We sell garden equipment online, and our customers want a lawn mower that works by itself. We need a robotic lawn mower that arrives by parcel carrier, ready to run, and does not come back.

1. Cut a strip at least 200 mm wide. The app sets the cutting height, from 35 mm or lower to 80 mm or higher.
2. Clippings go back into the turf; nobody empties a box.
3. Keep to the lawn without a buried wire, also beside trees and houses.
4. Climb 30° slopes, drive at 0.5 m/s or faster on the level, and turn on the spot without tearing the turf.
5. Run three hours on a charge, at a mean draw of 110 W.
6. Charge on our existing dock: two sprung contacts pointing up, 110 mm apart, working between 60 and 75 mm above the ground, 25.2 V and 7 A.
7. IP56: owners hose it down, and it lives outdoors in sun and rain.
8. Meet IEC 60335-2-107, with a stop control on top and blades that stop when the nose is lifted. A push of 25 N on the middle of the front must register as a collision.
9. At most 800 × 520 × 400 mm and 21 kg, so that it ships assembled in one carton and one person can carry it. It must survive a 450 mm drop in that carton.
10. Owners change blades and battery at home with a screwdriver and a hex key.
11. 20,000 a year. The maker is a plastics moulder with a small press shop; its largest metal press gives 110 tonnes, and assembly is by hand.

**Design reasoning**

**What the slope and the parcel ask**

I start with the slope, because it sizes the drive. At 18.5 kg, a 30° climb needs 181 N × 0.5 = 91 N, plus about 16 N of rolling drag on grass. On wheels of 113 mm radius that is 107 × 0.113 / 2 = 6.0 N m each. The motors and the battery belong at the rear, over the driven wheels, which puts about 70 % of the weight there. That is 64 N per rear wheel standing; I allow three times that, 190 N, for a kerb.

**Turning without tearing turf**

Two driven rear wheels steer by their difference, so the nose has to slide sideways. Driving all four wheels would help grip. But a second driven pair weighs about 5.8 kg against 1.7 kg for passive wheels and brings the mower to 22.6 kg, over the limit; fixed front tyres would also scrub. Castors lose on room: a wheel of 94 mm radius with 30 mm of trail sweeps a circle about 248 mm across, and two of those fill 496 of the 520 mm allowed.

I choose omni wheels, toed in 30°. In a turn about the rear axle, 94 % of an untoed wheel's motion would run along its axle and fall on the rollers; the toe cuts that to 64 %. In return, the rollers also turn on a straight run. Each wheel has one row of six rollers. Between two rollers it sinks by just under 3 mm on hard ground. A second row would smooth that, but adds twelve rollers and a wider wheel.

At the rear I use bought hub motors with a 5:1 planetary stage, 8 N m rated and 16 N m peak. At 47 rpm they give 0.55 m/s. Gearmotors inside the body would take the space of the main board and need a rotating seal in each wall. The hollow hub axle doesn't turn and carries its own cable. It is squeezed on two flats between a 4 mm steel plate and an aluminium cap. At the clamp's edge, 68 mm from the tyre's middle, 190 N gives 12.9 N m; on about 247 mm³ of hollow, flatted section that is 52 MPa.

**A cutter that rises inside a sealed body**

A rigid bar blade of 220 × 40 × 3 mm would hold about 40 J at 3,000 rpm. A loose steel blade of 3.2 g, its middle moving at 29 m/s, holds 1.3 J and folds back from a stone. So I use a disc with three posts and a blade at each end of every post. The upper blades, 13 mm higher, cut the clippings again. A two-bladed propeller above draws the grass up, and a chamber with vanes keeps it moving. The tips run on a 220 mm circle at 35 m/s. The 300 W motor drives the disc directly with 300 / 314 = 0.95 N m.

For the height I could slide only the disc on a splined shaft, but then the blades would leave their chamber. Instead the motor, chamber and disc move together by 60 mm. The motor sits in a cup that is also the carriage, on two 8 mm rods and a Tr8 × 2 screw. The moving parts weigh about 25 N and hang 55 mm behind the rods, while the screw pushes 21 mm ahead of them. With bushes 32.5 mm apart and friction of 0.2, the screw must push with about 57 N clear of the grass; the stepper gives 100 N. The thread climbs at 5.2°, under the 8.5° friction angle of a coefficient of 0.15, so it holds its height without current.

The cup passes through the roof of a well in the chassis. A rubber bellows closes that gap; a sliding seal would run in grass dust. A die-cast aluminium plate under the cup carries the chamber, touches the motor's face and gives its heat to the propeller's air.

Between chassis and cover the seal is a 2 mm silicone cord. The groove leaves 1.4 mm for it, a squeeze of 30 %. Magnets work the bumper and nose sensors through the closed body, so neither needs a rod through its wall.

**Seeing, touching and stopping**

Satellite positioning alone fails beside trees and walls. I put the satellite antenna under the high rear end of the hood and add five cameras: a stereo pair in the nose and three in a head on the hood. The nose is open to water, so the stereo pair is a sealed module.

The front wheel mounts rock on a ridge. On the ground they bear under the floor. When the nose is lifted they tip by 10°, the wheel drops about 17 mm, and a magnet leaves its switch. A floating cover could do the same job, but would need a second shell. The bumper slides 8 mm and can yaw; its sensors should report after 2 mm, at an estimated 17 N. The stop button carries two magnets for two separate channels.

**Energy, and the way out for the pack**

Eighteen 21700 cells, six in series and three in parallel, give 18 × 3.65 V × 5.8 Ah = 381 Wh. Cells of 5 Ah would give 328.5 Wh, which at 110 W and with a 10 % reserve last only 2.7 h. A fourth row would end the worry about run time, but makes the pack 22.6 mm taller. The pack leaves upward and then to the rear, under the handle, with about 6 mm to spare, so the taller one would not come out.

**Materials for 20,000 a year**

This volume carries moulds for nearly every plastic piece. The sealed chassis and cover are PC-ABS, which shrinks little and evenly along a 660 mm seam. Most outer covers are ASA, for the sun; the PC-ABS body and bumper face it too, and need a UV-stable grade or paint. The trusses, handle, tray, rims and wheel mounts are PA6-GF30, for stiffness; the chamber and its guards are tough PP. Glass-filled nylon and PC-ABS shrink differently, so each truss has one close socket, one slot that points at it and one wide socket. The largest pressing, the 2 mm stainless bumper bracket, has roughly 1,400 mm² of cut edge; at 550 N/mm² that takes about 80 tonnes.

**Putting it together and getting back in**

The chassis takes inserts and sensors, then lift, bellows and carriage, main board and rear wheels. The upper body is built aside and plugged in; its cable loops let it stand 100 mm above its seat. Fourteen screws from below close the body. Omni wheels, bumper and cutter follow from underneath. The cutter's cable hangs in a slack loop for the 60 mm of travel.

The owner opens the lid with two screws. Each blade has one screw, but the upper three can be reached only after the disc comes off, with three more.

**Check against the brief**

- Cutting width 220 mm against 200, and height 30 to 90 mm against 35 to 80: met. The app isn't in the model yet.
- Clippings returned to the turf: to be tested.
- Working without a wire: the sensors are there; to be tested on real lawns.
- Slope: the torque is met, 6.0 of 8 N m. Grip is to be tested: the rear wheels need a coefficient of about 0.7, which wet grass may not give. If they slip, the tyres need longer lugs or the rear more weight.
- Speed 0.55 m/s against 0.5: not shown until the 24 V motors are measured at 47 rpm on a nearly empty pack. Turf wear in turns: to be tested.
- Three hours: not proven; by calculation, 381 Wh × 0.9 / 110 W = 3.1 h with a 10 % reserve. That leaves only 4 % in hand for cold and ageing, so the run time has to be measured, and the cells' discharge limit checked against the drives' 45 A peak, 15 A per cell.
- Dock: contacts 110 mm apart, 68 mm above the ground, within 60 to 75: met. Their heating at 7 A is to be tested.
- IP56 and IEC 60335-2-107: to be tested. The stop button and lift switches are there; how fast the blades stop has to be measured.
- Collision at 25 N: to be tested. The bumper is 438 mm wide and the wheels 470 mm, so 16 mm on each side is left to the cameras; if they miss a post there, the bumper must grow to 470 mm.
- Size 718 × 470 × 352 mm against 800 × 520 × 400, and mass 18.5 kg against 21: met.
- Carton drop: to be tested. The wheels stand out furthest, so a fall on the side loads the axle clamps first; padding to spare them has yet to be designed.
- Parcel carrier: open. Like every lithium pack, this one needs the UN 38.3 tests; at over 100 Wh it also travels as dangerous goods, so it needs a carrier that takes those.
- Blades and battery changed at home: met, with the detour for the upper blades.
- Press limit: met, at about 80 of 110 tonnes. The time for hand assembly must still be worked out.

design.py (build123d, millimetres) builds the pieces and their assembly, and ends with product, the parts list, where each made piece names the folder of its shop programs. Its other words: bodies: what moves as one, the first standing still; joins: how the copies of a body hold; joints: a tree, each at 0 in the pose drawn; lifted: off the floor for this move; stops: copies that meet at the end of a range; couples: gears, screws, belts and cables; rolls: how it runs on the floor; springs: their two ends; cables: drawn only; order: each copy with the way it comes from, and how far; show: about six seconds of the product at work; along: threaded on before the wire is fixed; slings: cloth or cord fast to two bodies; in_place: wound, tied or threaded where it sits; yearly: how many are made in a year; spec: the ratings, loads, sizes and flows of such a product; drives: what moves each axis; tools: tool points with their payload; unit: two parts of one bought reducer or screw. Part 1 of 4:

FILE: design.py
"""Robotic lawn mower: x across, y to the rear, z up."""

import functools
import math

from build123d import *


# Outlines are corners (x, y, radius); those of symmetric pieces give the +x half, front to rear. Profiles are corners (y, z, radius).
UP, DOWN, FORE, AFT = (0, 0, 1), (0, 0, -1), (0, -1, 0), (0, 1, 0)
SIDES = (1, -1)
WALL, SKIN = 3.2, 2.5  # walls of the sealed body and of the covers
COVE, RIB_COVE = WALL / 2, 0.8  # the radius in an inside corner between walls, and at the root of a rib
PILOT = {2.9: 2.5, 3.5: 3.0, 4.2: 3.6}  # by the size of the thread-forming screw
CLEAR = {2.9: 3.3, 3.5: 4.0, 4.2: 4.7}
BOSS = {2.9: 6.2, 3.5: 7.2, 4.2: 8.4}

# Axes
REAR_X, REAR_Y, REAR_R = 197, 240, 113
FRONT_X, FRONT_Y, FRONT_R, TOE = 175, -242, 94, 30
SPINDLE_Y, CUT_HEIGHT, LIFT = 10, 90, 60
BUMP, PUSH, DROP = 8, 3, 10  # travel of the bumper and of the stop button, and the angle by which a lifted omni wheel drops

# Chassis
FLOOR_Z, BELLY_Z, SEAM_Z, SEAM_SLOPE, BAND = 69, 62, 122, 0.128, 21
LIP, CORD_GROOVE, CORD_D, CORD_TONGUE = 1.2, (2.4, 3.6), 2, (1.6, 2.2)  # the seam: the groove's lips, its width and depth, and the cover's tongue
RIM, RIM_BAND, TUB_DRAFT = 2 * LIP + CORD_GROOVE[0], (5, 8), 1.2  # the rim's width; how far under the seam it starts and ends its step to the wall
SCOOP, SCOOP_DEPTH = [(44, -252, 14), (62, -226, 30), (62, -140, 10)], 6  # the hollow that leads the grass under the floor to the well
FLOOR_SEAMS = [((86, 173), (106, 186)), ((98, 186), (98, 338))]
TAIL_RIBS, TAIL_RIB_PITCH, TAIL_RIB_Y = 9, 8.5, (315, 330)
BODY = [(46, -278, 6), (52, -312, 5), (88, -312, 6), (101, -245, 30), (138.5, -180, 20), (150, -143, 20), (210, -88, 28), (210, 72, 22), (137, 150, 30), (137, 348, 26)]
BELLY = [(90, 204, 14), (90, 320, 14)]
WELL = [(108, -163, 46), (132, -122, 20), (182, -84, 20), (182, 66, 20), (122, 138, 60), (70, 178, 90)]
WELL_ROOF = [(84, -139, 44), (110, -104, 20), (146, -66, 20), (146, 58, 20), (106, 122, 50), (60, 152, 80)]
WELL_KNEE_Z, WELL_Z, WELL_R = 108, 140, 3
COVER_SCREWS = [(73, -268, 88), (88, -236, 92), (195, -56, 111), (195, 26, 121), (92, 176, 172), (30, 193, 172), (114, 322, 172)]  # x, y, height of the joint
BRACKET_SCREWS = [(63, -297), (76, -290)]
SENSOR_SEAT, BUMPER_SENSOR = (-303, 92), (8, 12, 3)  # y of the face and top of the rib that carries a bumper sensor
KEEPER = [(132, -177, 3), (142, -139, 20), (200, -84, 24), (200, 68, 20), (132, 144, 30), (132, 202, 5), (107, 202, 5), (107, 158, 20), (183, 66, 18), (183, -84, 18), (132, -123, 20), (111, -165, 3)]
KEEPER_SCREWS = [(124, -162), (191, -74), (191, 52), (120, 190)]
GUARD_RODS, GUARD_ROD_D = [(150, -120, 234), (172, -103, 191)], 5  # x, front end, length
AXLE_D, AXLE_FLATS, AXLE_PLATE_X, AXLE_PLATE_T, AXLE_BOLTS = 15, 12, 113, 4, (18, 28)
AXLE_PLATE, M5_CLEAR, GROMMET_D, GROMMET_X = (32, 44, 3), 5.5, 20, 133.25
AXLE_CAP, AXLE_CAP_HOLE = (40, 7, 0.5), 5.2  # width, height over the axle, and the gap under its cheeks that leaves the squeeze on the flats
MAIN_BOARD, MAIN_BOARD_AT, MAIN_BOARD_HOLES = (188, 116), (0, 262, 76), [(x, y) for x in (-75, -28, 28, 75) for y in (-45, 45)]
CONTACT_AT, CONTACT_SCREWS, CONTACT_T, CONTACT_TAB = (55, 332), (-12, 12), 0.8, (6.3, -6, 13)
VENT_AT, VENT_D = (0, -215), 12
FORKS = {"cutter": (0, 140, 168, 7), "lift": (-75, 60, 152, 4), "sensors": (-94, 60, 148.5, 10), "vision": (72, 60, 160, 5)}  # x, y, z and width of the leads

# Lift
CUP_HOLE, COLLAR_D, COLLAR_Z = 80, 86, 151
GUIDE_AT, GUIDE_D, GUIDE_FOOT_Z, GUIDE_LENGTH = (60, -45), 8, 154, 124  # the screw pushes 21 ahead of the rods, on bushes 32.5 apart
GUIDE_PLAY = 0.25  # the rods float in their sockets and follow the carriage
LIFT_Y, LIFT_PLATE_Z, LIFT_PLATE_T, LIFT_EARS, LEAD = -66, 179, 2, 31, 2
LEAD_SCREW, NEMA_HOLES = 82, [(x, y) for x in (15.5, -15.5) for y in (15.5, -15.5)]  # NEMA 17
LIFT_PLATE = (76, 53, 4, 0, -5)
GUIDE_BUSH = (8, 10, 7.5, 15)  # bore, outside, length, flange; sold oversize, and pushed home at each end of the travel
CARRIAGE_Z, SLEEVE = 163, 38  # the carriage's top above the blades; length of its sleeves
CARRIAGE_RIM, CARRIAGE_RAMPS = (6, 14), (-88, -68, 15, 40)  # height of its rim at the ends and at the sides; y where it rises and where it falls again
CARRIAGE_WEB, GUSSET_TIP = (-44, 1.8), (55.5, -13)  # y and thickness of the web across it; where the gusset behind each sleeve ends

# Cover
DECK_Z, DECK_R = 207, 2
SHOULDER = [  # outline, height, slope
    ([(72, -190, 12), (104, -166, 30), (137, -123, 30), (186, -78, 26), (186, 62, 24), (133.5, 138, 30), (133.5, 345, 24)], SEAM_Z + BAND - 4, SEAM_SLOPE),
    ([(66, -176, 10), (89, -148, 30), (110, -112, 30), (130, -70, 26), (134, 70, 24), (125, 165, 30), (130, 344, 22)], 171, 0.07),
    ([(56, -150, 8), (72, -132, 30), (90, -106, 30), (100, -66, 26), (100, 104, 24), (123, 196, 30), (126, 342, 20)], DECK_Z, 0),
]
TOWER_FOOT, TOWER_TOP, TOWER_Z = [(80, -204, 10), (82, 164, 76)], [(77, -202.4, 8), (77, 96, 62)], 110
APRON, APRON_PLAN = [(-282, 93, 0), (-250, 113, 60), (-214, 125, 80), (-196, 126, 0)], [(61, -281, 2), (87, -199, 2)]
APRON_RIBS, APRON_RIB_Y, APRON_RIB_PITCH, APRON_RIB_X = 6, -246, 6.2, 57
BAY, BAY_Y, BAY_Z = (144.6, 86.6), 258, 144
COAMING, LID_SEAL, SKIRT = (3.6, 6), (2, 4), 4.95  # round the bay: width and height of the rim and of its seal, and the inside of the lid's skirt
SPIGOT_D, SPIGOT = 7.2, 8  # on the trusses and the front frame
SPIGOT_FIT, SPIGOT_PLAY = 0.3, 1.4  # room in the socket that places a piece, and in those that allow for its shrinkage
TRUSS_FEET, FRAME_FEET = [(196, -14), (127, -172), (162, 104)], [(70, -297), (104, -212)]
NOSE_SCREWS = [(65, 236), (60, 152)]  # x, z
VISION_BOARD, VISION_BOARD_AT, VISION_BOARD_HOLES = (110, 84), (0, -146, 240), [(x, y) for x in (-50, 50) for y in (-37, 37)]
LID_SCREWS = [(77, 328)]  # where a straight driver passes the handle's corners

# The hood and all that it covers lie in a raked frame, with the crown at height 0
RAKE, CROWN_Z = 8.4, 320
RAKED = Location((0, 0, CROWN_Z), (RAKE, 0, 0))
HOOD_X, HOOD_FLAT, HOOD_END, HOOD_CORNER, HOOD_RIM = 87, 32, 254, 38, -23.5
HOOD_ROUND = (40, 24)  # depth of the shoulders at the nose and at the tail
NOSE_LINE = [(-207, 298, 0), (-241, 240, 120), (-261, 184, 52), (-205.5, 124, 0)]
CHEEK_FOOT, CHEEK_BEND = (-184, 127), (-94, 70)  # y and z; y and radius
STRIP_WIDTHS, STRIP_ENDS = (3, 9), (237, 150)  # the light strip's thin and thick part, and where they end
NOTCH = (39, -154)  # half width and rear end of the hood's notch
TAIL_LIGHT = (63, 202, 238, 6)  # half width, front, rear, width of the band
BUTTON, BUTTON_Y, BUTTON_TOP, BUTTON_MAGNETS = (57, 31), -22, 5, 17
GUTTER_FLOOR, GUTTER_WALL, GUTTER_DRAIN = (-10.6, 1.3), 1.6, (-29, 5)  # the cup under the stop button: underside and thickness; y and size of its drain
HOOD_NOTCHES, HOOD_NOTCH = (-46, 62, 176), (14, 1.2)
KEYS, KEYS_Y, KEY_FILM, KEY_FILM_T = (-18, 0, 18), 33, (58, 20, 4), 0.15
KEY_BOARD, KEY_BOARD_AT, KEY_BOARD_HOLES = (70, 96), (0, 2, -14.9), [(x, y) for x in (-30, 30) for y in (-43, 43)]
TRAY_X, TRAY_Y, TRAY_Z, TRAY_RIM = 84, (-207, 248), -38, -27.5
HOOD_SCREWS, TRAY_SCREWS, HEAD_SCREWS = [(60, -120), (56, 60), (56, 186)], [(24, -92), (38, 70)], [(24, -203), (24, -166)]
HOOD_SEAT, HOOD_PILOTS = -23, (18.5, 19.5, 19.5)  # where its bosses end, and the depths of their holes
TRUSS_TABS, HANDLE_TABS, TAB_T = [(74, -45), (74, 60), (74, 165)], [(74, 198), (42, 238)], 3
TRAY_RIBS, TRAY_DRAIN = (38, 46), (44, -200)
CABLE_HOLES, CABLE_HOLE_D, NOSE_HOLE_Z = [(0, -185), (0, 74)], 14, 210
GROMMET_LEADS = [  # x, y and size of each lead in the grommets to the head, to the keys and to the nose
    ((0, -1.5, 1.6), (2.6, -1.5, 1.6), (-2.6, -1.5, 1.6), (1.5, 2.4, 1.2), (-1.5, 2.4, 1.2)),
    ((0, -1.8, 4), (0, 2.6, 2)),
    ((0, 1.5, 3), (1.5, -2.5, 1.6), (-1.5, -2.5, 1.6)),
]
HANDLE, HANDLE_GRIP, HANDLE_Y = [(104, 150, 1), (99, 303, 22), (58, 325, 40)], 24, 187

# Nose and camera head
VISOR = [(-240, 292, 0), (-267, 186, 42), (-226, 150, 0)]
VISOR_FRONT, VISOR_BACK = (-270, 58, 275), (-206, 66, 286)  # y, half width, top
RECESS_MOUTH, RECESS_FLOOR = (-262, 56, 219, 274), (-237, 45, 243, 266)  # y, half width, bottom, top
STEREO_X, STEREO_Z, STEREO_SCREWS = 29, 255, 48
STEREO_CASE, LENS_SEAL = (80, 20, 12.6), (15, 20, 2)  # the sealed camera's case; bore, outside and free thickness of the foam rings that it squeezes on the nose
NOSE_WINDOW = (2 * RECESS_FLOOR[1] - 1, RECESS_FLOOR[3] - RECESS_FLOOR[2] - 1, 3.6)  # length, height, corner
TAPE_W, TAPE_T = 3, 0.5  # the foam tape under the two long windows, which lets glass and plastic grow differently
HEAD_FRONT, HEAD_BACK, HEAD_X, HEAD_LIFT, HEAD_TOP, HEAD_R, BEZEL = -213, -135, 45, 5, 337, 10, 4
HEAD_GLASS_Y, HEAD_GLASS_INSET = HEAD_FRONT - BEZEL + 1.2, 3.3  # the back of the head's window, and its step in from the head's outline
HEAD_LENS_Z, SIDE_LENS_Y, SIDE_LENS_D, SIDE_HOLE_D = 316, -183, 32, 23
CAMERA_L, CAMERA_BARREL, TURRET_SEAT = 14.3, 12, 6.8  # a camera's length and barrel; the seat of a turret's window

# Truss: the corners of its facets, and the facets
NODES = {
    "foot": (107, -190, 114), "knee": (106, -167, 154), "neck": (103, -110, 253), "bend": (102.4, -99, 267), "crest": (101.4, -83, 277.5), "brow": (100, -64, 283), "tail": (98, 199, 322),
    "upper": (118, 2, 262), "fork": (117, 44, 263), "lower": (148, -47, 211), "post": (150, 131, 194), "heel": (152, 188, 166),
    "toe": (131, -184, 118), "corner": (204, 68, 154), "waist": (152, 126, 160),
    "rail": (104, 156, 301), "rail end": (104, 199, 307), "under": (102, 174, 277), "under end": (102, 199, 283), "notch": (100, 114, 250), "spur": (138, 228, 172),
}
RIDGE, RETURN = ["foot", "knee", "neck", "bend", "crest", "brow", "tail"], (-24, -3.7, 9)
FACETS = [
    ("foot", "toe", "knee"), ("knee", "toe", "lower"), ("toe", "corner", "lower"), ("knee", "lower", "neck"), ("neck", "lower", "upper"), ("neck", "upper", "bend"), ("bend", "upper", "crest"), ("crest", "upper", "brow"),
    ("brow", "upper", "fork"), ("brow", "fork", "rail"), ("brow", "rail", "tail"), ("tail", "rail", "rail end"), ("upper", "lower", "fork"), ("lower", "post", "fork"), ("lower", "corner", "post"),
    ("corner", "waist", "post"), ("waist", "heel", "post"), ("rail", "under", "rail end"), ("rail end", "under", "under end"), ("fork", "under", "rail"), ("fork", "notch", "under"),
    ("fork", "post", "notch"), ("post", "spur", "notch"), ("post", "heel", "spur"),
]
TRUSS_DEPTH, TRUSS_X = (-3.2, 0.4, -2.0), 88.8  # through the wall; the edge that meets the hood
WINDOWS = [  # corners (x, y, z, radius) of each opening's rim, and of its throat
    ([(108, -151, 166, 4), (142, -49, 219, 20), (118, -3, 258, 8), (104, -98, 264, 10)], [(101, -134, 177, 3), (132, -52, 219.5, 16), (109, -11, 250, 6), (97, -84, 259, 6)]),
    ([(147, -40, 211, 7), (202, 66, 160, 7), (150, 126, 195, 10), (119, 27, 260, 14)], [(137, -17, 206, 5), (186, 62, 165, 3), (140, 108, 193, 6), (110, 36, 248, 7)]),
    ([(113, -166, 142, 4), (126, -170, 108, 2), (214, 78, 142, 2), (149, -47, 206, 24)], [(109, -156, 131, 2), (116, -158, 112, 1), (196, 36, 141, 1), (140, -39, 190, 14)]),
    ([(101, -72, 277, 1.5), (116, 30, 265, 90), (103, 160, 305, 1)], [(93, -38, 275, 1), (107, 34, 267, 70), (95, 122, 296, 1)]),
]
TRUSS_EDGE = [(-196, 105, 0), (201, 150, 0), (201, 183, 0), (98, 252, 10), (172, 286, 40), (193, 290, 0), (186, 338, 0), (-196, 300, 0)]
TRUSS_LANDS = [((118, 158, 211), 1.2), ((132, -120, 168), 1.2), ((96, -7, 272), 0.8), ((116, -86, 202), 0.6)]  # a point on each edge that would run out thin, and its chamfer
SILL = [(0.8, 0), (9, 9.5), (19, 10.2)]  # steps in from the body's outline and up from its ledge
SILL_LAND = (1.5, 0.9)  # step in and height of the land on its outer edge
SILL_ENDS, SILL_UNDER, SILL_FOOT = (-194.6, 116.6), 6.4, [(92, -190, 1), (116, -190, 1), (128, -160, 1), (109, -160, 1), (92, -178, 1)]

# Front frame, bumper and battery lid
FRAME = [(84, -342, 14), (100.3, -244.8, 30), (127.6, -197, 2), (92, -197, 2), (56, -313, 12)]
FRAME_H = 9.5
BUMPER = [(62, -358, 4), (67, -364, 4), (138, -364, 16), (219, -311, 9)]
BUMPER_BACK, BUMPER_Z, BUMPER_RIBS = [(92, -335, 10), (133, -344, 20), (223, -291, 0)], (74, 98.4), (85, 102, 119)
PLUNGER_X, PLUNGER_Z, PLUNGER_Y, BUMPER_MAGNETS, FINGER_END, FINGER_HOLE = 75, 86, -345, 62, -320.5, 11.5
BRACKET_Y, BRACKET_T, BRACKET_X, BRACKET_TOP, BRACKET_CORNER = BUMPER_BACK[0][1] + BUMP, 2, 86, 99, 4
PLUNGER_HOLE = 6.5  # loose round the shoulder screws, so that one end of the bumper can yield alone
HUMP = [  # x, and the profile there
    (85, [(134, 200, 0), (178, 235, 90), (262, 245, 200), (322, 242, 28), (339.7, 222, 16), (340, 200, 0)]),
    (99, [(141, 200, 0), (186, 230, 90), (262, 240, 200), (320, 237, 26), (337, 219, 14), (338, 200, 0)]),
    (112, [(158, 200, 0), (200, 222, 80), (262, 230, 200), (317, 228, 22), (333, 215, 10), (335, 200, 0)]),
    (120, [(190, 200, 0), (214, 212, 40), (262, 216, 200), (314, 216, 14), (326, 209, 6), (328, 200, 0)]),
]

# Rear wheel: z along the axle, outward from the middle of the tread
TYRE_R, TYRE_HALF, RIM_R, LUGS, LUG_PHASE = 103, 29, 92, 12, 10.5
HUB_R, HUB_Z, HUB_BOLTS, HUB_BOLT_R, AXLE_END = 70, (-38, 13), 6, 52, -104
CAP_R, CAP_FACE, CAP_RINGS, CAP_SCREW_R, CAP_SCREW_Z, CAP_SEAT = 94, 38, (79, 71.5, 45.5), 76, 20, 26
CAP_SCOOP, CAP_SCOOP_ARC = (13.6, 8), (20, 80)  # radius and depth; start and sweep

# Omni wheel: z along the axle, outward from the plane of the rollers
ROLLERS, ROLLER_R, ROLLER_L, ROLLER_PHASE = 6, 72.5, 59, (-6, -16)
ROLLER_PIN, CORE_D, TREAD_RINGS, TREAD_BLOCKS, TREAD_DEPTH = (5, 72), 28, 7, 10, 0.9
CARRIER_FLAT, CARRIER_Z, ARM_R, ARM_Z, ARM_SCREW_R = 49, 19, 88, 13, 79
BEARING, BEARING_Z, BEARING_SEAT, STUB_D = (12, 28, 8), 5, 30, 11.98  # 6001, in a tolerance ring and a slip fit on its axle
OMNI_CAP_R, OMNI_CAP_Z, OMNI_CAP_SCREW_R = 40, 26, 22
MOUNT_W, MOUNT_TOP, MOUNT_Z, MOUNT_FLANGE, MOUNT_NUT_Z = 66, 52, (-62, -21), 46, -48
MOUNT_SEAM = -54
TONGUE, PIVOT, RIDGE_R = (6, 26), (FLOOR_Z - FRONT_R - 5, -94), 2  # thickness and half width; y and z of the ridge that the mount rocks on
CRADLE, CRADLE_T, CRADLE_POST, DROP_MAGNET_Z = (29, -103, -72), 3, 15, -74.6  # half width, inner and outer end
STUB_COLLAR, STUB_THREAD, STUB_GROOVE, STUB_ENDS, STUB_RELIEF = (16, -27), 10, (11.5, 1.1), (-60, 16.5), (7.7, 3)
STUB_FLATS = (13, -21.5)  # across them, and where they end

# Cutting deck: z = 0 under the lower blades, on the spindle's axis
DECK = [(121, -150, 58), (121, 50, 118), (50, 121, 118)]
DECK_ROOF = [(102, -141, 58), (104, 43, 100), (43, 104, 100)]
DECK_RIM, DECK_KNEE, ROOF_Z, DECK_TOP, DECK_MOUTH = -6, 24, 42, 45, 15  # the chamber's roof lies under the deck plate, and that under the motor cup
DECK_SLOTS, DECK_SLOT, DECK_SLOT_AT, DECK_SLOT_PITCH = 7, (14, 9, 1.5), (-80, 12), 20
DECK_PLATE, PLATE_RIBS, PLATE_RIB_H, PLATE_BOSS_D = [(98, -98, 50), (98, 98, 88)], 12, 3.5, 39
ROOF_OPENING_R, ROOF_SCREWS, ROOF_SCREW_R, GUARD_T = 72, 6, 85, 3.2
GUARD = [(134, -104, 6), (134, 48, 110), (100, 98, 5), (80, 78, 5), (104, 30, 100), (104, -84, 20), (118, -114, 5)]
GUARD_SCREWS = [(122.6, -101), (123.4, -4), (95, 79)]
COMB_Y, COMB_TEETH, COMB_PITCH, COMB_SCREWS = -123, 8, 18, (-54, 0, 54)
FINE_R, FINE_TEETH, FINE_PITCH, FINE_SCREWS = (115, 134), 16, 4.6, (-27.6, 0, 27.6)
DISC_R, DISC_Z, STATION_R, DISC_SCREW_R = 95, 2, 84, 12
DISC_SEAM, DISC_NOTCH, DISC_PIP_R = 90, (75, 40), 61  # radius of the groove; its inner end and width at each station
BLADE, BLADE_TIP, UPPER_BLADE_Z, JOURNAL = (36, 18, 0.8), 26, 13, 6
POST, POST_ENDS, POST_PIN, BLADE_BEVEL, BLADE_HOLE = (8.06, 11), (-0.2, UPPER_BLADE_Z + 1), 1.2, 20, 6.3
PROPELLER_R, HUB_SEAT_Z, BLADE_HUB = 88, 21, (32, 16)
MOTOR_D, MOTOR_L, MOTOR_SHAFT, MOTOR_SCREW_R, MOTOR_Z = 63, 74, 10, 24, 48
MOTOR_PILOT, MOTOR_PEG, SHAFT_SHOULDER, SHAFT_END = 24, 3, 12, 8.5
HUB_RECESS, SHAFT_GROOVE = (17, 1.5), (9.6, 1.1)  # for a circlip to DIN 471
CUP_D, PLATE_T = 72, 3
O_RING, O_RING_GROOVE, LIMITER = (56, 1.5), (2, 1.15), (5.3, 7, 3)

# Battery, in its own frame on the floor of the bay
PACK, PACK_WALL = (143, 85, 84), 2
CELL, CELL_HOLE, CELL_PITCH, CELL_GRID, CELL_Z = (21.4, 70), 21.6, 22.6, (6, 3), 47  # a 21700 cell of 5.8 Ah in its sleeve
PACK_KEY, PACK_PLUG, PACK_PLUG_Y, HOLDER_FEET = (5, 30, 10), (30, 10, 1), -10, 34  # the notch under one end of the case: depth, length, height
HOLDER, HOLDER_T, HOLDER_Y, STRAP_T = (137, 70), 3, 29, 0.3
NEST_X, NEST_T, NEST_H, NEST_PLAY, NEST_LEAD = 66, 1.5, 4.5, 0.2, 0.6  # the ribs that take the cell block by its four lower corners: place, thickness, height over the seat, room and lead-in
PACK_BOARD, PACK_BOARD_Z, PACK_BOARD_HOLES = (128, 76), 6.6, [(x, 0) for x in (-58, 58)]
BOARD_T, BATTERY_BLADES, BLADE_REACH, BATTERY_PIN = 1.6, (-10, -5, 0, 5, 10), 5.5, 1.6
STRAP_TAIL, STRAP_FOOT, STRAP_SOLE = 7, 2.4, PACK_BOARD_Z + BOARD_T - CELL_Z
BOARD_HOLE, KEY_BOARD_OPENING, VISION_BOARD_OPENING = 3.2, (0, BUTTON_Y - KEY_BOARD_AT[1], 14), (0, -33, 12)
PROCESSOR, SINK = (30, 3), (50, 16, 9)  # side and height; side, height and fins

# Where the leads plug in, in each board's own x and y
MAIN_PLUGS = {"battery": (0, 52), "data": (-18, 54), "charger": (42, 53), "left": (58, -41), "right": (-58, -41), "cutter": (0, -47), "lift": (-87, -52), "vision": (40, -53), "keys": (62, -54.5), "sensors": (-54, -54.5)}
SENSOR_PLUGS = {"LOWEST": -20, "DROP2": -10, "BUMP2": 0, "BUMP1": 10, "DROP1": 20}  # x in their row
VISION_PLUGS = {"main": (22, 35), "head": (-22, -35), "stereo": (22, -35), "aerials": (-30, 35), "lights": (46, 0)}
KEY_PLUGS = {"main": (0, 44), "rain": (18, 44), "light": (-18, 44)}


def loop(corners):
    """A closed wire through corners (x, y, z, radius), each rounded by its radius."""
    turns = []
    for before, corner, after in zip([corners[-1], *corners], corners, [*corners[1:], corners[0]]):
        at, radius = Vector(corner[:3]), corner[3]
        back, on = (Vector(before[:3]) - at).normalized(), (Vector(after[:3]) - at).normalized()
        half = math.radians(back.get_angle(on)) / 2
        reach = radius / math.tan(half)
        turns.append((at + back * reach, at + (back + on).normalized() * (radius / math.sin(half) - radius), at + on * reach) if radius else (at,))
    edges = []
    for turn, following in zip(turns, [*turns[1:], turns[0]]):
        edges += [Edge.make_three_point_arc(*turn)] if len(turn) == 3 else []
        edges.append(Edge.make_line(turn[-1], following[0]))
    return Wire(edges)


def whole(half):
    return [*half, *((-x, y, r) for x, y, r in reversed(half))]


def both(places):
    """Each place, and its twin on the other side."""
    return [(side * x, *rest) for x, *rest in places for side in SIDES]


def oblong(width, length, radius, x=0, y=0):
    return [(x + a * width / 2, y + b * length / 2, radius) for a, b in ((1, -1), (1, 1), (-1, 1), (-1, -1))]


def inset(outline, depth, least=0.4):
    """The outline drawn in by depth all round; no rounded corner gets tighter than least."""
    sense = math.copysign(1, sum(a[0] * b[1] - b[0] * a[1] for a, b in zip(outline, [*outline[1:], outline[0]])))
    corners = []
    for before, (x, y, radius), after in zip([outline[-1], *outline], outline, [*outline[1:], outline[0]]):
        a, b = Vector(x - before[0], y - before[1]).normalized(), Vector(after[0] - x, after[1] - y).normalized()
        shift = Vector(-a.Y - b.Y, a.X + b.X) * (sense * depth / (1 + a.dot(b)))
        corners.append((x + shift.X, y + shift.Y, radius and max(radius - depth * sense * math.copysign(1, a.cross(b).Z), least)))
    return corners


def level(outline, z, depth=0, slope=0, least=0.4):
    """The outline, drawn in by depth, on a plane that rises to the rear by slope."""
    return loop([(x, y, z + slope * y, r) for x, y, r in inset(outline, depth, least)])


def upright(profile, x, depth=0):
    return loop([(x, y, z, r) for y, z, r in inset(profile, depth)])


def facing(outline, y, depth=0):
    return loop([(x, y, z, r) for x, z, r in inset(outline, depth)])


def stack(*wires, smooth=False):
    return Solid.make_loft(wires, ruled=not smooth)


def taper(length, draft):
    return abs(length) * math.tan(math.radians(draft))


def slab(outline, z0, z1, draft=1.0, slope=0):
    """The outline at z0, drafted in toward z1."""
    return stack(level(outline, z0, 0, slope), level(outline, z1, taper(z1 - z0, draft), slope))


def across(profile, x0=-300, x1=300, depth=0):
    return Solid.extrude(Face(upright(profile, x0, depth)), (x1 - x0, 0, 0))


def block(x0, x1, y0, y1, z0, z1):
    return Solid.make_box(abs(x1 - x0), abs(y1 - y0), abs(z1 - z0), Plane((min(x0, x1), min(y0, y1), min(z0, z1))))


def rod(at, way, d, length):
    return Solid.make_cylinder(d / 2, length, Plane(origin=at, z_dir=way))


def post(at, way, d, length, draft=0.6):
    """A boss or core pin of diameter d at its tip, which widens toward its root."""
    return Solid.make_cone(d / 2, d / 2 + taper(length, draft), length, Plane(origin=at, z_dir=way))


def cored(at, way, d, length):
    """A moulded hole of diameter d at its mouth, which narrows with its depth."""
    return post(at, way, d, length, -0.7)


def rib(a, b, root, tip, thickness=1.5):
    """A drafted rib from a to b in plan, of that thickness at its tip."""
    along = (Vector(b) - Vector(a)).normalized()
    side = Vector(-along.Y, along.X) * (thickness / 2)
    return slab([(p.X, p.Y, 0) for p in (Vector(a) - side, Vector(b) - side, Vector(b) + side, Vector(a) + side)], tip, root, -0.6)


def turned(profile, angle=360):
    """Corners (r, z, radius) revolved about z."""
    return Solid.revolve(Face(loop([(r, 0, z, radius) for r, z, radius in profile])), angle, Axis.Z)


def edges_at(shape, z, slope=0):
    """The edges that lie on a plane which rises to the rear by slope."""
    return shape.edges().filter_by(lambda edge: all(abs(p.Z - slope * p.Y - z) < 0.02 for p in (edge @ 0, edge @ 0.5, edge @ 1)))


def coved(form, z, slope=0, radius=COVE):
    """The form, rounded where its walls meet the floor or roof at that height."""
    return form.fillet(radius, edges_at(form, z, slope))


def inside_corners(shape):
    """The edges where two faces meet in a notch."""
    normals, corners = {}, ShapeList()
    for face in shape.faces():
        for edge in face.edges():
            normal = face.normal_at(edge @ 0.5)
            if edge in normals and normals[edge].cross(normal).dot(edge % 0.5) > 0.4:
                corners.append(edge)
            normals[edge] = normal
    return corners


def polar(radius, angle):
    return radius * math.cos(math.radians(angle)), radius * math.sin(math.radians(angle))


def aimed(at, way):
    """The place of a screw or pin whose own z points that way."""
    return Plane(origin=at, z_dir=way).location


def spot(place, x=0, y=0, z=0):
    return (place * Pos(x, y, z)).position


def seam(y):
    return SEAM_Z + SEAM_SLOPE * y


def roof(y, depth):
    """Height of the raked plane at that depth under the hood's crown."""
    return CROWN_Z + y * math.tan(math.radians(RAKE)) + depth / math.cos(math.radians(RAKE))


def omni_place(side):
    """The omni wheel's centre: z along its axle and outward, y up."""
    x, y = polar(1, -TOE)
    return Plane(origin=(side * FRONT_X, FRONT_Y, FRONT_R), x_dir=(-y, side * x, 0), z_dir=(side * x, y, 0)).location


def rear_place(side):
    """The rear wheel's centre: z along its axle and outward, y up."""
    return Plane(origin=(side * REAR_X, REAR_Y, REAR_R), x_dir=(0, side, 0), z_dir=(side, 0, 0)).location


def shifted(at, offsets):
    return [(at[0] + x, at[1] + y) for x, y in offsets]


MOUNT_HOLES = [tuple(spot(omni_place(side), 0, 0, PIVOT[1]))[:2] for side in SIDES]
AXLE_HOLES = [(side * AXLE_PLATE_X + a * AXLE_BOLTS[0] / 2, REAR_Y + b * AXLE_BOLTS[1] / 2) for side in SIDES for a in SIDES for b in SIDES]
AXLE_SEAT_Z = REAR_R - AXLE_FLATS / 2 - AXLE_PLATE_T
AXLE_RIB_Z, AXLE_TIE_T, AXLE_STAYS = AXLE_SEAT_Z - 1, 2.4, (COVER_SCREWS[4], COVER_SCREWS[6])  # top of an axle seat's ribs, thickness of those that tie it, and the towers that stay it
CONTACT_HOLES = [(x + dx, y) for x, y in both([CONTACT_AT]) for dx in CONTACT_SCREWS]
GUIDE_Z = WELL_Z + WALL


def well(grow):
    """The room for the cutting deck, or with a wall's thickness its outside."""
    knee, top = WELL_KNEE_Z + grow / 3, WELL_Z + grow
    form = stack(level(whole(WELL), FLOOR_Z + (1 if grow else -1), -grow), level(whole(WELL), knee, 1.5 - grow), level(whole(WELL_ROOF), top, -grow / 2))
    return form.fillet(WELL_R + grow, edges_at(form, knee) + edges_at(form, top))


def seam_ring(outer, inner, root, tip):
    """A band round the body between two insets, from root to tip above the seam; it narrows toward its tip."""
    body, past, lean = whole(BODY), math.copysign(1, tip - root), taper(tip - root, 1)
    ring = stack(level(body, SEAM_Z + root, outer, SEAM_SLOPE), level(body, SEAM_Z + tip, outer + lean, SEAM_SLOPE))
    return ring.cut(stack(level(body, SEAM_Z + root - past, inner, SEAM_SLOPE), level(body, SEAM_Z + tip + past, inner - lean, SEAM_SLOPE)))


def scoop(grow):
    """The hollow in the floor ahead of the well, or with a wall's thickness its back."""
    top = FLOOR_Z + SCOOP_DEPTH + grow
    form = stack(level(whole(SCOOP), FLOOR_Z - 1 + grow, -0.7 * grow), level(whole(SCOOP), top, SCOOP_DEPTH - 0.7 * grow))
    return form.fillet(COVE + grow, edges_at(form, top))


def on_floor(side, x, z):
    """In plan, a place given along and across an omni wheel."""
    return tuple(spot(omni_place(side), x, 0, z))[:2]


def make_chassis():
    body, step, floor = whole(BODY), RIM - WALL, FLOOR_Z + 2
    # towers for the cover's screws, and the seats of the axle plates
    towers = [post((x, y, z), DOWN, 14, z - floor) for x, y, z in both(COVER_SCREWS)]
    towers += [post((x, y, AXLE_SEAT_Z), DOWN, 12, AXLE_SEAT_Z - floor) for x, y in AXLE_HOLES]
    with BuildPart() as blended:
        add([block(-220, 220, -320, 360, floor - 1, FLOOR_Z + WALL), *towers])
        add([rib((x, REAR_Y - 10), (x, REAR_Y + 10), floor, AXLE_RIB_Z, 2) for x in sorted({x for x, y in AXLE_HOLES})])
        # ribs tie each seat to the side wall, and to the towers ahead of it and behind it
        inner, rows = min(abs(x) for x, y in AXLE_HOLES), sorted({y for x, y in AXLE_HOLES})
        ties = [(y, end) for y, stay in zip(rows, AXLE_STAYS) for end in ((GROMMET_X, y), stay[:2])]
        add([rib((side * inner, y), (side * x, far), floor, AXLE_RIB_Z, AXLE_TIE_T) for y, (x, far) in ties for side in SIDES])
        # the bosses that hold the omni wheels, and ribs that spread their load
        add([post((x, y, FLOOR_Z + 13), DOWN, 12, 11) for x, y in MOUNT_HOLES])
        add([rib(on_floor(side, -18, PIVOT[1]), on_floor(side, 18, PIVOT[1]), floor, FLOOR_Z + 11, 2) for side in SIDES])
        add([rib(on_floor(side, x, PIVOT[1] - 3), on_floor(side, x, MOUNT_Z[0]), floor, FLOOR_Z + 12, 2) for side in SIDES for x in (17, -17)])
        fillet(edges_at(inside_corners(blended), FLOOR_Z + WALL), RIB_COVE)
    with BuildPart() as room:
        add(stack(level(body, FLOOR_Z + WALL, RIM + TUB_DRAFT, least=1.5 * COVE), level(body, SEAM_Z + 1, RIM, SEAM_SLOPE)))
        add([well(WALL), scoop(WALL)], mode=Mode.SUBTRACT)
        fillet(edges_at(room, FLOOR_Z + WALL) + edges_at(room, FLOOR_Z + WALL + SCOOP_DEPTH), COVE)
        add(blended.part, mode=Mode.SUBTRACT)
        add(stack(level(whole(BELLY), BELLY_Z + WALL, WALL + 6), level(whole(BELLY), FLOOR_Z + WALL + 1, 1)))
        fillet(edges_at(room, BELLY_Z + WALL), COVE)
    with BuildPart() as chassis:
        add(stack(level(body, FLOOR_Z, step + TUB_DRAFT), level(body, SEAM_Z - RIM_BAND[1], step, SEAM_SLOPE), level(body, SEAM_Z - RIM_BAND[0], 0.1, SEAM_SLOPE), level(body, SEAM_Z, 0, SEAM_SLOPE)))
        fillet(chassis.faces().sort_by(Axis.Z)[0].edges(), 2.5)
        add(stack(level(whole(BELLY), BELLY_Z, 7), level(whole(BELLY), FLOOR_Z + 1, -1)))
        fillet(edges_at(inside_corners(chassis), FLOOR_Z), COVE)
        add([rib((x, TAIL_RIB_Y[0]), (x, TAIL_RIB_Y[1]), FLOOR_Z + 1, BELLY_Z + 2, 2) for k in range(TAIL_RIBS) for x in [(k - TAIL_RIBS // 2) * TAIL_RIB_PITCH]])
        add([room.part, seam_ring(LIP, RIM - LIP, 1, -CORD_GROOVE[1])], mode=Mode.SUBTRACT)
        add([well(WALL), *towers])
        # closed bosses for what is screwed on from below
        small = both(KEEPER_SCREWS) + CONTACT_HOLES
        add([post((x, y, FLOOR_Z + 17), DOWN, BOSS[4.2], 15) for x, y in both(BRACKET_SCREWS)])
        add([post((x, y, FLOOR_Z + 12), DOWN, BOSS[2.9], 10) for x, y in small])
        # ledges that clock the omni wheels' cradles, and the seats of the bumper's sensors
        add([rib(on_floor(side, x, CRADLE[1] + 3), on_floor(side, x, CRADLE[2] - 2), FLOOR_Z + 1, FLOOR_Z - 2.5, 2) for side in SIDES for x in (CRADLE[0] + 1.15, -CRADLE[0] - 1.15)])
        add([rib((x - 4, SENSOR_SEAT[0] + 1), (x + 4, SENSOR_SEAT[0] + 1), floor, SENSOR_SEAT[1], 2) for x in (BUMPER_MAGNETS, -BUMPER_MAGNETS)])
        # forks that grip the leads
        add([slab(oblong(d + 7, 2.2, 0, x, y), z + 5, WELL_Z + 1, -0.7) for x, y, z, d in FORKS.values()])
        add([slab(oblong(d, 6, 0, x, y), z - min(0.8 * d, 4), z + 6, -0.7) for x, y, z, d in FORKS.values()], mode=Mode.SUBTRACT)
        # seats of the main board and the guard rods
        board = shifted(MAIN_BOARD_AT, MAIN_BOARD_HOLES)
        add([post((x, y, MAIN_BOARD_AT[2]), DOWN, BOSS[2.9], MAIN_BOARD_AT[2] - BELLY_Z - 2) for x, y in board])
        ends = [(x, y) for x, front, length in both(GUARD_RODS) for y in (front + 7, front + length - 7)]
        add([slab(oblong(11, 20, 2, x, y), floor, FLOOR_Z + GUARD_ROD_D + 3) for x, y in ends])
        # the lift: feet of the guide rods, posts of the motor plate, collar for the bellows
        add([post((x, y, GUIDE_FOOT_Z), DOWN, 14, GUIDE_FOOT_Z - WELL_Z - 1) for x, y in both([GUIDE_AT])])
        add([post((x, y, LIFT_PLATE_Z), DOWN, BOSS[4.2], LIFT_PLATE_Z - WELL_Z - 1) for x, y in both([(LIFT_EARS, LIFT_Y)])])
        add(post((0, SPINDLE_Y, COLLAR_Z), DOWN, COLLAR_D, COLLAR_Z - WELL_Z - 1))
        fillet(edges_at(inside_corners(chassis), GUIDE_Z), RIB_COVE)
        add(well(0), mode=Mode.SUBTRACT)
        add(scoop(0), mode=Mode.SUBTRACT)
        add([rib((side * a[0], a[1]), (side * b[0], b[1]), FLOOR_Z - 1, FLOOR_Z + 0.6, 1.2) for a, b in FLOOR_SEAMS for side in SIDES], mode=Mode.SUBTRACT)
        add([post((x, y, z - 3), DOWN, 9, z - BELLY_Z) for x, y, z in both(COVER_SCREWS)], mode=Mode.SUBTRACT)
        holes = [rod((x, y, z - 4), UP, CLEAR[4.2], 5) for x, y, z in both(COVER_SCREWS)]
        holes += [cored((x, y, FLOOR_Z - 1), UP, PILOT[4.2], 15.5) for x, y in both(BRACKET_SCREWS)]
        holes += [rod((x, y, FLOOR_Z - 1), UP, 6, 10.5) for x, y in MOUNT_HOLES]
        holes += [cored((x, y, FLOOR_Z - 1), UP, PILOT[2.9], 11) for x, y in small]
        holes += [post((x, y, AXLE_SEAT_Z - 9), DOWN, 5.6, AXLE_SEAT_Z - floor - 10, -0.6) for x, y in AXLE_HOLES]
        holes += [cored((x, y, MAIN_BOARD_AT[2] + 0.5), DOWN, PILOT[2.9], MAIN_BOARD_AT[2] + 0.5 - BELLY_Z - WALL) for x, y in board]
        holes += [post((x, y, GUIDE_Z), UP, GUIDE_D + GUIDE_PLAY, 20, 0.55) for x, y in both([GUIDE_AT])]
        holes += [cored((x, y, LIFT_PLATE_Z + 0.5), DOWN, PILOT[4.2], 30) for x, y in both([(LIFT_EARS, LIFT_Y)])]
        holes += [post((0, SPINDLE_Y, COLLAR_Z + 1), DOWN, CUP_HOLE, 14), rod((*VENT_AT, FLOOR_Z + SCOOP_DEPTH - 1), UP, VENT_D, 6)]
        holes += [slab(oblong(GUARD_ROD_D + 0.4, length + 1, 0.5, x, front + length / 2), FLOOR_Z - 1, FLOOR_Z + GUARD_ROD_D + 0.1) for x, front, length in both(GUARD_RODS)]
        holes += [slab(oblong(7, 2.6, 0, x, y - 6.4), FLOOR_Z - 1, FLOOR_Z + 5) for x, y in both([CONTACT_AT])]
        holes += [rod((side * (GROMMET_X - 3), REAR_Y, REAR_R), (side, 0, 0), GROMMET_D, 10) for side in SIDES]
        add(holes, mode=Mode.SUBTRACT)
        add([rod((x, y, AXLE_SEAT_Z - 9), UP, 6, 10) for x, y in AXLE_HOLES], mode=Mode.SUBTRACT)
    return chassis.part


def shoulder(wall):
    """The cover's waisted middle, which runs out into the rear deck."""
    (foot, z0, s0), (waist, z1, s1), (top, z2, s2) = SHOULDER
    lower = 0.45 * wall
    form = stack(level(whole(foot), z0 - lower, wall, s0), level(whole(waist), z1 - lower, wall, s1), level(whole(top), z2 - wall + 0.1 * WALL, 0.8 * wall, s2), smooth=True)
    return coved(form.split(Plane.XY.offset(z2 - wall), Keep.BOTTOM), z2 - wall, radius=COVE if wall else DECK_R)


def tower(wall):
    front, (x, rear, r) = TOWER_TOP
    top, slope = roof(0, TRAY_Z - wall), math.tan(math.radians(RAKE))
    form = stack(level(whole(TOWER_FOOT), TOWER_Z + 12, wall, SEAM_SLOPE), level(whole([front, (x, rear + 0.45 * wall, r)]), top, wall, slope))
    return coved(form, top, slope) if wall else form


def apron_height(y):
    ray = Axis((0, y, 200), DOWN)
    return across([*APRON, (-196, 80, 0), (-282, 80, 0)], -1, 1).find_intersection_points(ray)[0][0].Z


def cover_form(wall):
    """The cover's outside, or with a wall's thickness the room within it."""
    body, ledge = whole(BODY), SEAM_Z + BAND - wall
    with BuildPart() as form:
        add(stack(level(body, SEAM_Z - bool(wall), wall, SEAM_SLOPE), level(body, ledge, wall + 0.8, SEAM_SLOPE, 1.5 * COVE)))
        if wall:
            fillet(edges_at(form, ledge, SEAM_SLOPE), COVE)
        add(shoulder(wall))
        if not wall:
            fillet(inside_corners(form), COVE)
        add(slab(inset(whole([(66, -262, 2), (85, -200, 2)]), wall, COVE), 100, 130))
        sky = across([(-290, 88 - wall, 0), *((y + wall / 3, z - wall, r) for y, z, r in APRON[1:]), (-196, 140, 0), (-290, 140, 0)])
        add(sky & slab(inset(whole(APRON_PLAN), -wall), 85, 135, -2), mode=Mode.SUBTRACT)
        add(tower(wall))
        fillet(edges_at(inside_corners(form), DECK_Z - wall), COVE + wall)
    return form.part


def socket_z(y):
    """Floor of a spigot's socket in the cover's ledge."""
    return seam(y) + BAND - SPIGOT


def sockets(datum, slotted, *others):
    """For one piece's spigots and their screws: a close socket places it, a slot that points there aims it, and the others are wide"""
    close, wide = SPIGOT_D + SPIGOT_FIT, SPIGOT_D + SPIGOT_PLAY
    floor = lambda x, y: Vector(x, y, socket_z(y))
    slot = slab(oblong(wide, close, 3.5), 0, 11, -0.6).moved(Plane(floor(*slotted), Vector(slotted) - Vector(datum), UP).location)
    hollows = [post(floor(*datum), UP, close, 11), slot, *(post(floor(*at), UP, wide, 11) for at in others)]
    return hollows + [rod(floor(*at) + UP, DOWN, CLEAR[3.5] if at == datum else 3.5 + SPIGOT_PLAY, 5) for at in (datum, slotted, *others)]


def boss_top(y):
    """Inside the ledge, where a boss of the cover ends."""
    return seam(y) + BAND - 1.5


def make_cover():
    feet, bay = both(TRUSS_FEET + FRAME_FEET), oblong(*BAY, 8, 0, BAY_Y)
    board = shifted(VISION_BOARD_AT, VISION_BOARD_HOLES)
    guide_top = CUT_HEIGHT + CARRIAGE_Z + 1
    bay_wall = coved(slab(inset(bay, -WALL), BAY_Z - WALL, DECK_Z - 1, -1), BAY_Z - WALL, radius=COVE + WALL)
    with BuildPart() as room:
        add(cover_form(WALL))
        add(bay_wall, mode=Mode.SUBTRACT)
        fillet(edges_at(room, DECK_Z - WALL).filter_by(lambda edge: bay_wall.distance_to(edge @ 0.5) < 0.1), COVE)
        add([post((x, y, z), UP, BOSS[4.2] - 0.8, 40, 0.55) for x, y, z in both(COVER_SCREWS) if z > seam(y) + 1], mode=Mode.SUBTRACT)
        add([post((x, y, socket_z(y) - 3), UP, SPIGOT_D + 6, 14) for x, y in feet], mode=Mode.SUBTRACT)
        inner = [post((x, y, guide_top), UP, 14, 30) for x, y in both([GUIDE_AT])]
        inner += [post((x, y, VISION_BOARD_AT[2]), UP, BOSS[2.9], 40) for x, y in board]
        inner += [post((x, y, DECK_Z - 13), UP, 10, 14) for x, y in both(LID_SCREWS)]
        add(inner, mode=Mode.SUBTRACT)
    with BuildPart() as cover:
        add(cover_form(0))
        add(room.part, mode=Mode.SUBTRACT)
        # the roots of the bosses, and the corners at both ends of the apron
        for z, slope in ((SEAM_Z + BAND - WALL, SEAM_SLOPE), (DECK_Z - WALL, 0), (roof(0, TRAY_Z - WALL), math.tan(math.radians(RAKE)))):
            fillet(edges_at(inside_corners(cover), z, slope).filter_by(lambda edge: edge.is_closed), RIB_COVE)
        fillet(inside_corners(cover).filter_by_position(Axis.X, -1, 1), RIB_COVE)
        ribs = [APRON_RIB_Y + k * APRON_RIB_PITCH for k in range(APRON_RIBS)]
        add([slab(oblong(2 * APRON_RIB_X, 3.6, 1.6, 0, y), apron_height(y) - 1.2, apron_height(y) + 1.5, 15) for y in ribs])
        # what hangs below the seam: the tongue, the floor of the battery bay, and the bosses in the wings
        add(seam_ring(WALL - 0.1 - CORD_TONGUE[0], WALL - 0.1, 0.5, -CORD_TONGUE[1]))
        add(bay_wall)
        add([post((x, y, z), UP, BOSS[4.2], 40) & block(x - 9, x + 9, y - 9, y + 9, z, boss_top(y)) for x, y, z in both(COVER_SCREWS) if z < seam(y) + 1])
        add(slab(inset(bay, -COAMING[0]), DECK_Z - 1, DECK_Z + COAMING[1], 0.6))
        fillet(edges_at(inside_corners(cover), DECK_Z), RIB_COVE)
        add(coved(slab(bay, BAY_Z, DECK_Z + COAMING[1] + 1, -1), BAY_Z), mode=Mode.SUBTRACT)
        # a battery that is turned round stands on these ribs, clear of the blades
        add([rib((PACK[0] / 2 - PACK_KEY[0] + 0.8, y), (BAY[0] / 2 + 1, y), BAY_Z - 1, BAY_Z + PACK_KEY[2] - 0.5, 2) for y in (BAY_Y - 10, BAY_Y + 10)])
        for spigots in (both(FRAME_FEET), *([(side * x, y) for x, y in TRUSS_FEET] for side in SIDES)):
            add(sockets(*spigots), mode=Mode.SUBTRACT)
        holes = [cored((x, y, z - 1), UP, PILOT[4.2], min(seam(y) + BAND if z < 150 else DECK_Z, z + 38) - z - 2) for x, y, z in both(COVER_SCREWS)]
        holes += [rod((x, y, guide_top - 1), UP, GUIDE_D + GUIDE_PLAY, GUIDE_Z + GUIDE_LENGTH + 1.4 - guide_top) for x, y in both([GUIDE_AT])]
        holes += [post((x, y, guide_top + 2), DOWN, GUIDE_D, 3, 35) for x, y in both([GUIDE_AT])]
        holes += [cored((x, y, guide_top), UP, GUIDE_D - 1.2, roof(y, TRAY_Z - WALL) - guide_top - 0.6) for x, y in both([GUIDE_AT])]
        holes += [cored((x, y, VISION_BOARD_AT[2] - 1), UP, PILOT[2.9], roof(y, TRAY_Z - WALL) - VISION_BOARD_AT[2]) for x, y in board]
        holes += [rod((x, y, DECK_Z - 10.5), UP, 5, 12) for x, y in both(LID_SCREWS)]
        holes += [rod(spot(RAKED, x, y, TRAY_Z - WALL / 2) - Vector(0, 0, 4), UP, CLEAR[4.2] + 0.4, 8) for x, y in both(TRAY_SCREWS)]
        holes += [rod(spot(RAKED, x, y, TRAY_Z - WALL / 2) - Vector(0, 0, 4), UP, CABLE_HOLE_D, 8) for x, y in CABLE_HOLES]
        holes += [rod((x, TOWER_FOOT[0][1] - 1, z), AFT, CLEAR[4.2], 7) for x, z in both(NOSE_SCREWS)]
        holes += [rod((0, TOWER_FOOT[0][1] - 1, NOSE_HOLE_Z), AFT, CABLE_HOLE_D, 7), slab(inset(oblong(*PACK_PLUG, 0, BAY_Y + PACK_PLUG_Y), -0.2), BAY_Z - 5, BAY_Z + 1)]
        add(holes, mode=Mode.SUBTRACT)
    return cover.part


def hump(wall):
    """The battery lid's outside, or its room: a flat back between two seams, and flanks that roll down."""
    (x, back), seams = HUMP[0], ((0, 0), (0.7, 0.6), (1.4, 0)) if not wall else ((0, 0),)
    flank = stack(*(upright(profile, at - wall * (at - x) / (HUMP[-1][0] - x), wall) for at, profile in HUMP), smooth=True)
    ribs = [*((-x + dx, depth) for dx, depth in seams), *((x - dx, depth) for dx, depth in reversed(seams))]
    with BuildPart() as form:
        add(stack(*(upright(back, at, wall + depth) for at, depth in ribs)))
        add([flank, flank.mirror(Plane.YZ)])
        add(slab(oblong(2 * (HUMP[-1][0] - wall) - 0.2, 400, 0, 0, BAY_Y), DECK_Z - 8, 260, 2), mode=Mode.INTERSECT)
    return form.part

def make_battery_lid():
    bay = oblong(*BAY, 8, 0, BAY_Y)
    ribs = [rib((x, BAY_Y - 30), (x, BAY_Y + 30), 245, BAY_Z + PACK[2] + PACK_WALL + 0.1) for x in (-50, 0, 50)]  # hold the battery down
    with BuildPart() as skirt:
        add(slab(inset(bay, -SKIRT - 1.4), DECK_Z + 0.5, 250, -0.6))
        add(slab(inset(bay, -SKIRT), DECK_Z - 1, 251, 0.6), mode=Mode.SUBTRACT)
    with BuildPart() as room:
        add(hump(SKIN))
        add([skirt.part, *ribs], mode=Mode.SUBTRACT)
        fillet(room.edges(Select.NEW), RIB_COVE)
        add([post((x, y, DECK_Z - 1), UP, 13, 45, 1) for x, y in both(LID_SCREWS)], mode=Mode.SUBTRACT)
        fillet(room.edges(Select.NEW).filter_by_position(Axis.Z, DECK_Z + 5, HUMP[0][1][2][1]), RIB_COVE)
    with BuildPart() as lid:
        add(hump(0))
        add(room.part, mode=Mode.SUBTRACT)
        split(bisect_by=Plane.XY.offset(DECK_Z))
        add([post((x, y, DECK_Z + 3), UP, 9.4, 45, 1) for x, y in both(LID_SCREWS)], mode=Mode.SUBTRACT)
        add([rod((x, y, DECK_Z - 1), UP, 4.5, 5) for x, y in both(LID_SCREWS)], mode=Mode.SUBTRACT)
    return lid.part


def make_front_frame():
    """The U-shaped front handle that borders the apron."""
    outline = whole(FRAME)
    ledge = SEAM_Z + BAND
    with BuildPart() as room:
        add(stack(level(outline, ledge - 1, SKIN, SEAM_SLOPE, COVE), level(outline, ledge + FRAME_H - SKIN, SKIN + 0.6, SEAM_SLOPE, COVE)))
        fillet(edges_at(room, ledge + FRAME_H - SKIN, SEAM_SLOPE), SKIN / 2)
    with BuildPart() as frame:
        add(stack(level(outline, ledge, 0, SEAM_SLOPE), level(outline, ledge + FRAME_H - 1.5, 0.12, SEAM_SLOPE), level(outline, ledge + FRAME_H, 1.5, SEAM_SLOPE)))
        add(room.part, mode=Mode.SUBTRACT)
        add([post((x, y, socket_z(y)), UP, SPIGOT_D, SPIGOT + FRAME_H - 1.2) for x, y in both(FRAME_FEET)])
        add([cored((x, y, socket_z(y) - 1), UP, PILOT[3.5], SPIGOT + FRAME_H - 1.5) for x, y in both(FRAME_FEET)], mode=Mode.SUBTRACT)
    return frame.part


def bumper_bar(wall):
    outline = whole([*BUMPER, (219.8, -250, 1)])
    low, high, lean = BUMPER_Z[0] + wall, BUMPER_Z[1] - wall, 0.011
    edge = 3 - 0.6 * wall
    rise = lambda z, slope, depth: level(outline, z - slope * PLUNGER_Y, wall + depth, slope)
    return stack(rise(low, -lean, edge), rise(low + edge, -lean, 0), rise(high - edge, lean, 0), rise(high, lean, edge))


def make_bumper():
    face = BUMPER[2][1]
    with BuildPart() as bumper:
        add(bumper_bar(0))
        add(bumper_bar(SKIN), mode=Mode.SUBTRACT)
        add(slab(whole([*BUMPER_BACK, (240, -240, 0)]), 60, 110, 0), mode=Mode.SUBTRACT)
        # grooves in the face
        add([stack(facing(oblong(6, 17, 2.5, x, PLUNGER_Z), face - 1), facing(oblong(6, 17, 2.5, x, PLUNGER_Z), face + 0.8, 1)) for x in (side * x for x in BUMPER_RIBS for side in SIDES)], mode=Mode.SUBTRACT)
        # bosses of the shoulder screws, and the fingers that carry the magnets through the bracket; the bar's own edges end the travel
        add([post((x, PLUNGER_Y, PLUNGER_Z), FORE, 11, 17.4) for x in (PLUNGER_X, -PLUNGER_X)])
        add([post((x, FINGER_END, PLUNGER_Z), FORE, 9, 42) & bumper_bar(1) for x in (BUMPER_MAGNETS, -BUMPER_MAGNETS)])
        add([hole for x in (PLUNGER_X, -PLUNGER_X) for hole in (rod((x, PLUNGER_Y + 1, PLUNGER_Z), FORE, 6, 9.2), cored((x, PLUNGER_Y - 8, PLUNGER_Z), FORE, 5.6, 7))], mode=Mode.SUBTRACT)
        add([hole for x in (BUMPER_MAGNETS, -BUMPER_MAGNETS) for hole in (rod((x, FINGER_END + 1, PLUNGER_Z), FORE, 6.05, 4), cored((x, FINGER_END - 2, PLUNGER_Z), FORE, 4.8, 31))], mode=Mode.SUBTRACT)
    return bumper.part


@functools.cache
def hood_form(wall):
    """The hood before it is trimmed, in the raked frame; with a wall's thickness, the room under it."""
    front, levels = -320, []
    for k in range(8):
        turn = math.radians(90 * k / 7)
        out, up = math.cos(turn) ** 0.85 if k < 7 else 0, math.sin(turn) ** 0.85
        x = HOOD_FLAT + (HOOD_X - HOOD_FLAT - wall) * out
        end = HOOD_END - 40 + (40 - wall) * out
        nose, tail = (-wall - (depth - wall) * (1 - up) for depth in HOOD_ROUND)
        slope = (tail - nose) / (HOOD_END + 220)
        levels.append((whole([(x, front - wall, 0), (x, end, 10 + (HOOD_CORNER - 10 - wall) * out)]), nose + 220 * slope, slope))
    outline, z, slope = levels[0]
    with BuildPart() as form:
        add(stack(*(level(outline, z, 0, slope) for outline, z, slope in levels), smooth=True))
        add(stack(level(outline, -200 - wall, -1.7), level(outline, z, 0, slope)))
    return form.part


def behind_nose(depth):
    """The side view of all that lies so far behind the nose's face."""
    return inset([*NOSE_LINE, (NOSE_LINE[-1][0], 60, 0), (400, 60, 0), (400, 420, 0), (-207, 420, 0)], depth)


def unraked(shape):
    return shape.moved(RAKED.inverse())


def strip_band(gap):
    """The side view of the light strip: thin round the shoulder, thick down the cheek."""
    (thin, thick), (step, end) = STRIP_WIDTHS, STRIP_ENDS
    ahead = across(behind_nose(-1 if gap else 0), 30, 100)
    upper = ahead.cut(across(behind_nose(thin + gap), 20, 110)) & block(0, 120, -300, -190, end + 5, 300)
    lower = ahead.cut(across(behind_nose(thick + gap), 20, 110)) & block(0, 120, -300, -190, end - gap, step + gap)
    return upper + lower


def tail_band(gap):
    x, front, rear, width = TAIL_LIGHT
    outline = whole([(x, front, 2), (x, rear, 20)])
    with BuildPart() as band:
        add(slab(inset(outline, -gap), 2, -22, -1.5))
        add(slab(inset(whole([(x, front - 20, 8), (x, rear, 20)]), width + gap), -23, 3, -1.5), mode=Mode.SUBTRACT)
    return band.part


def make_hood():
    (foot_y, foot_z), (bend_y, bend_r) = CHEEK_FOOT, CHEEK_BEND
    below = across([(-300, foot_z, 0), (foot_y, foot_z, 0), (bend_y, roof(bend_y, HOOD_RIM), bend_r), (300, roof(300, HOOD_RIM), 0), (300, 50, 0), (-300, 50, 0)])
    with BuildPart() as room:
        add(hood_form(SKIN))
        add([post((x, y, HOOD_SEAT), UP, BOSS[3.5], 26) for x, y in both(HOOD_SCREWS)], mode=Mode.SUBTRACT)
    with BuildPart() as hood:
        add(hood_form(0))
        add(room.part, mode=Mode.SUBTRACT)
        add(unraked(across(behind_nose(0.5))), mode=Mode.INTERSECT)
        add(unraked(below), mode=Mode.SUBTRACT)
        band = strip_band(0.1)
        add([unraked(band), unraked(band.mirror(Plane.YZ))], mode=Mode.SUBTRACT)
        openings = [slab(whole([(NOTCH[0], -240, 1), (*NOTCH, 8)]), -6, 1, -1), slab(inset(oblong(*BUTTON, 6, 0, BUTTON_Y), -0.4), -4, 1, -1), tail_band(0.1)]
        openings += [rod((x, KEYS_Y, -4), UP, 12, 5) for x in KEYS]
        openings += [slab(oblong(20, HOOD_NOTCH[0], 0, side * HOOD_X, y), HOOD_RIM - 1, HOOD_RIM + HOOD_NOTCH[1], 20) for y in HOOD_NOTCHES for side in SIDES]
        openings += [cored((side * x, y, HOOD_SEAT - 1), UP, PILOT[3.5], depth) for (x, y), depth in zip(HOOD_SCREWS, HOOD_PILOTS) for side in SIDES]
        add(openings, mode=Mode.SUBTRACT)
    return hood.part


def make_light_strip(side):
    with BuildPart() as strip:
        add(hood_form(-0.3))
        add(hood_form(SKIN), mode=Mode.SUBTRACT)
        add(unraked(strip_band(0)), mode=Mode.INTERSECT)
        split(bisect_by=Plane.YZ.offset(NOTCH[0] + 0.3))
        if side < 0:
            mirror(about=Plane.YZ, mode=Mode.REPLACE)
    return strip.part


def make_light_strip_left():
    return make_light_strip(1)


def make_light_strip_right():
    return make_light_strip(-1)


def make_tail_light():
    with BuildPart() as light:
        add(hood_form(-0.3))
        add(hood_form(SKIN + 0.5), mode=Mode.SUBTRACT)
        add(tail_band(0), mode=Mode.INTERSECT)
    return light.part


def nose_form(wall):
    """The nose's face and the visor that stands out of it."""
    section = lambda y, x, top: facing(oblong(2 * x, top - 140, 16, 0, (top + 140) / 2), y, wall)
    side_view = [*VISOR, (-200, 150, 0), (-200, 292, 0)]
    with BuildPart() as form:
        add(stack(section(*VISOR_FRONT), section(*VISOR_BACK)))
        add(across(side_view, depth=wall), mode=Mode.INTERSECT)
        if wall:
            fillet(form.edges(Select.NEW).filter_by_position(Axis.Y, VISOR_FRONT[0], VISOR[-1][0]), wall / 2)
        add(across(behind_nose(wall), -100 - wall, 100 + wall))
    return form.part


def recess(wall):
    section = lambda y, x, low, high, r: facing(oblong(2 * x, high - low, r, 0, (low + high) / 2), y, -wall)
    y, *floor = RECESS_FLOOR
    return stack(section(*RECESS_MOUTH, 12), section(y + wall, *floor, 4))


def tower_face(z):
    """The tower's front wall at that height."""
    (_, low_y, _), (_, high_y, _) = TOWER_FOOT[0], TOWER_TOP[0]
    low_z = TOWER_Z + 12 + SEAM_SLOPE * low_y
    return low_y + (high_y - low_y) * (z - low_z) / (roof(high_y, TRAY_Z) - low_z)
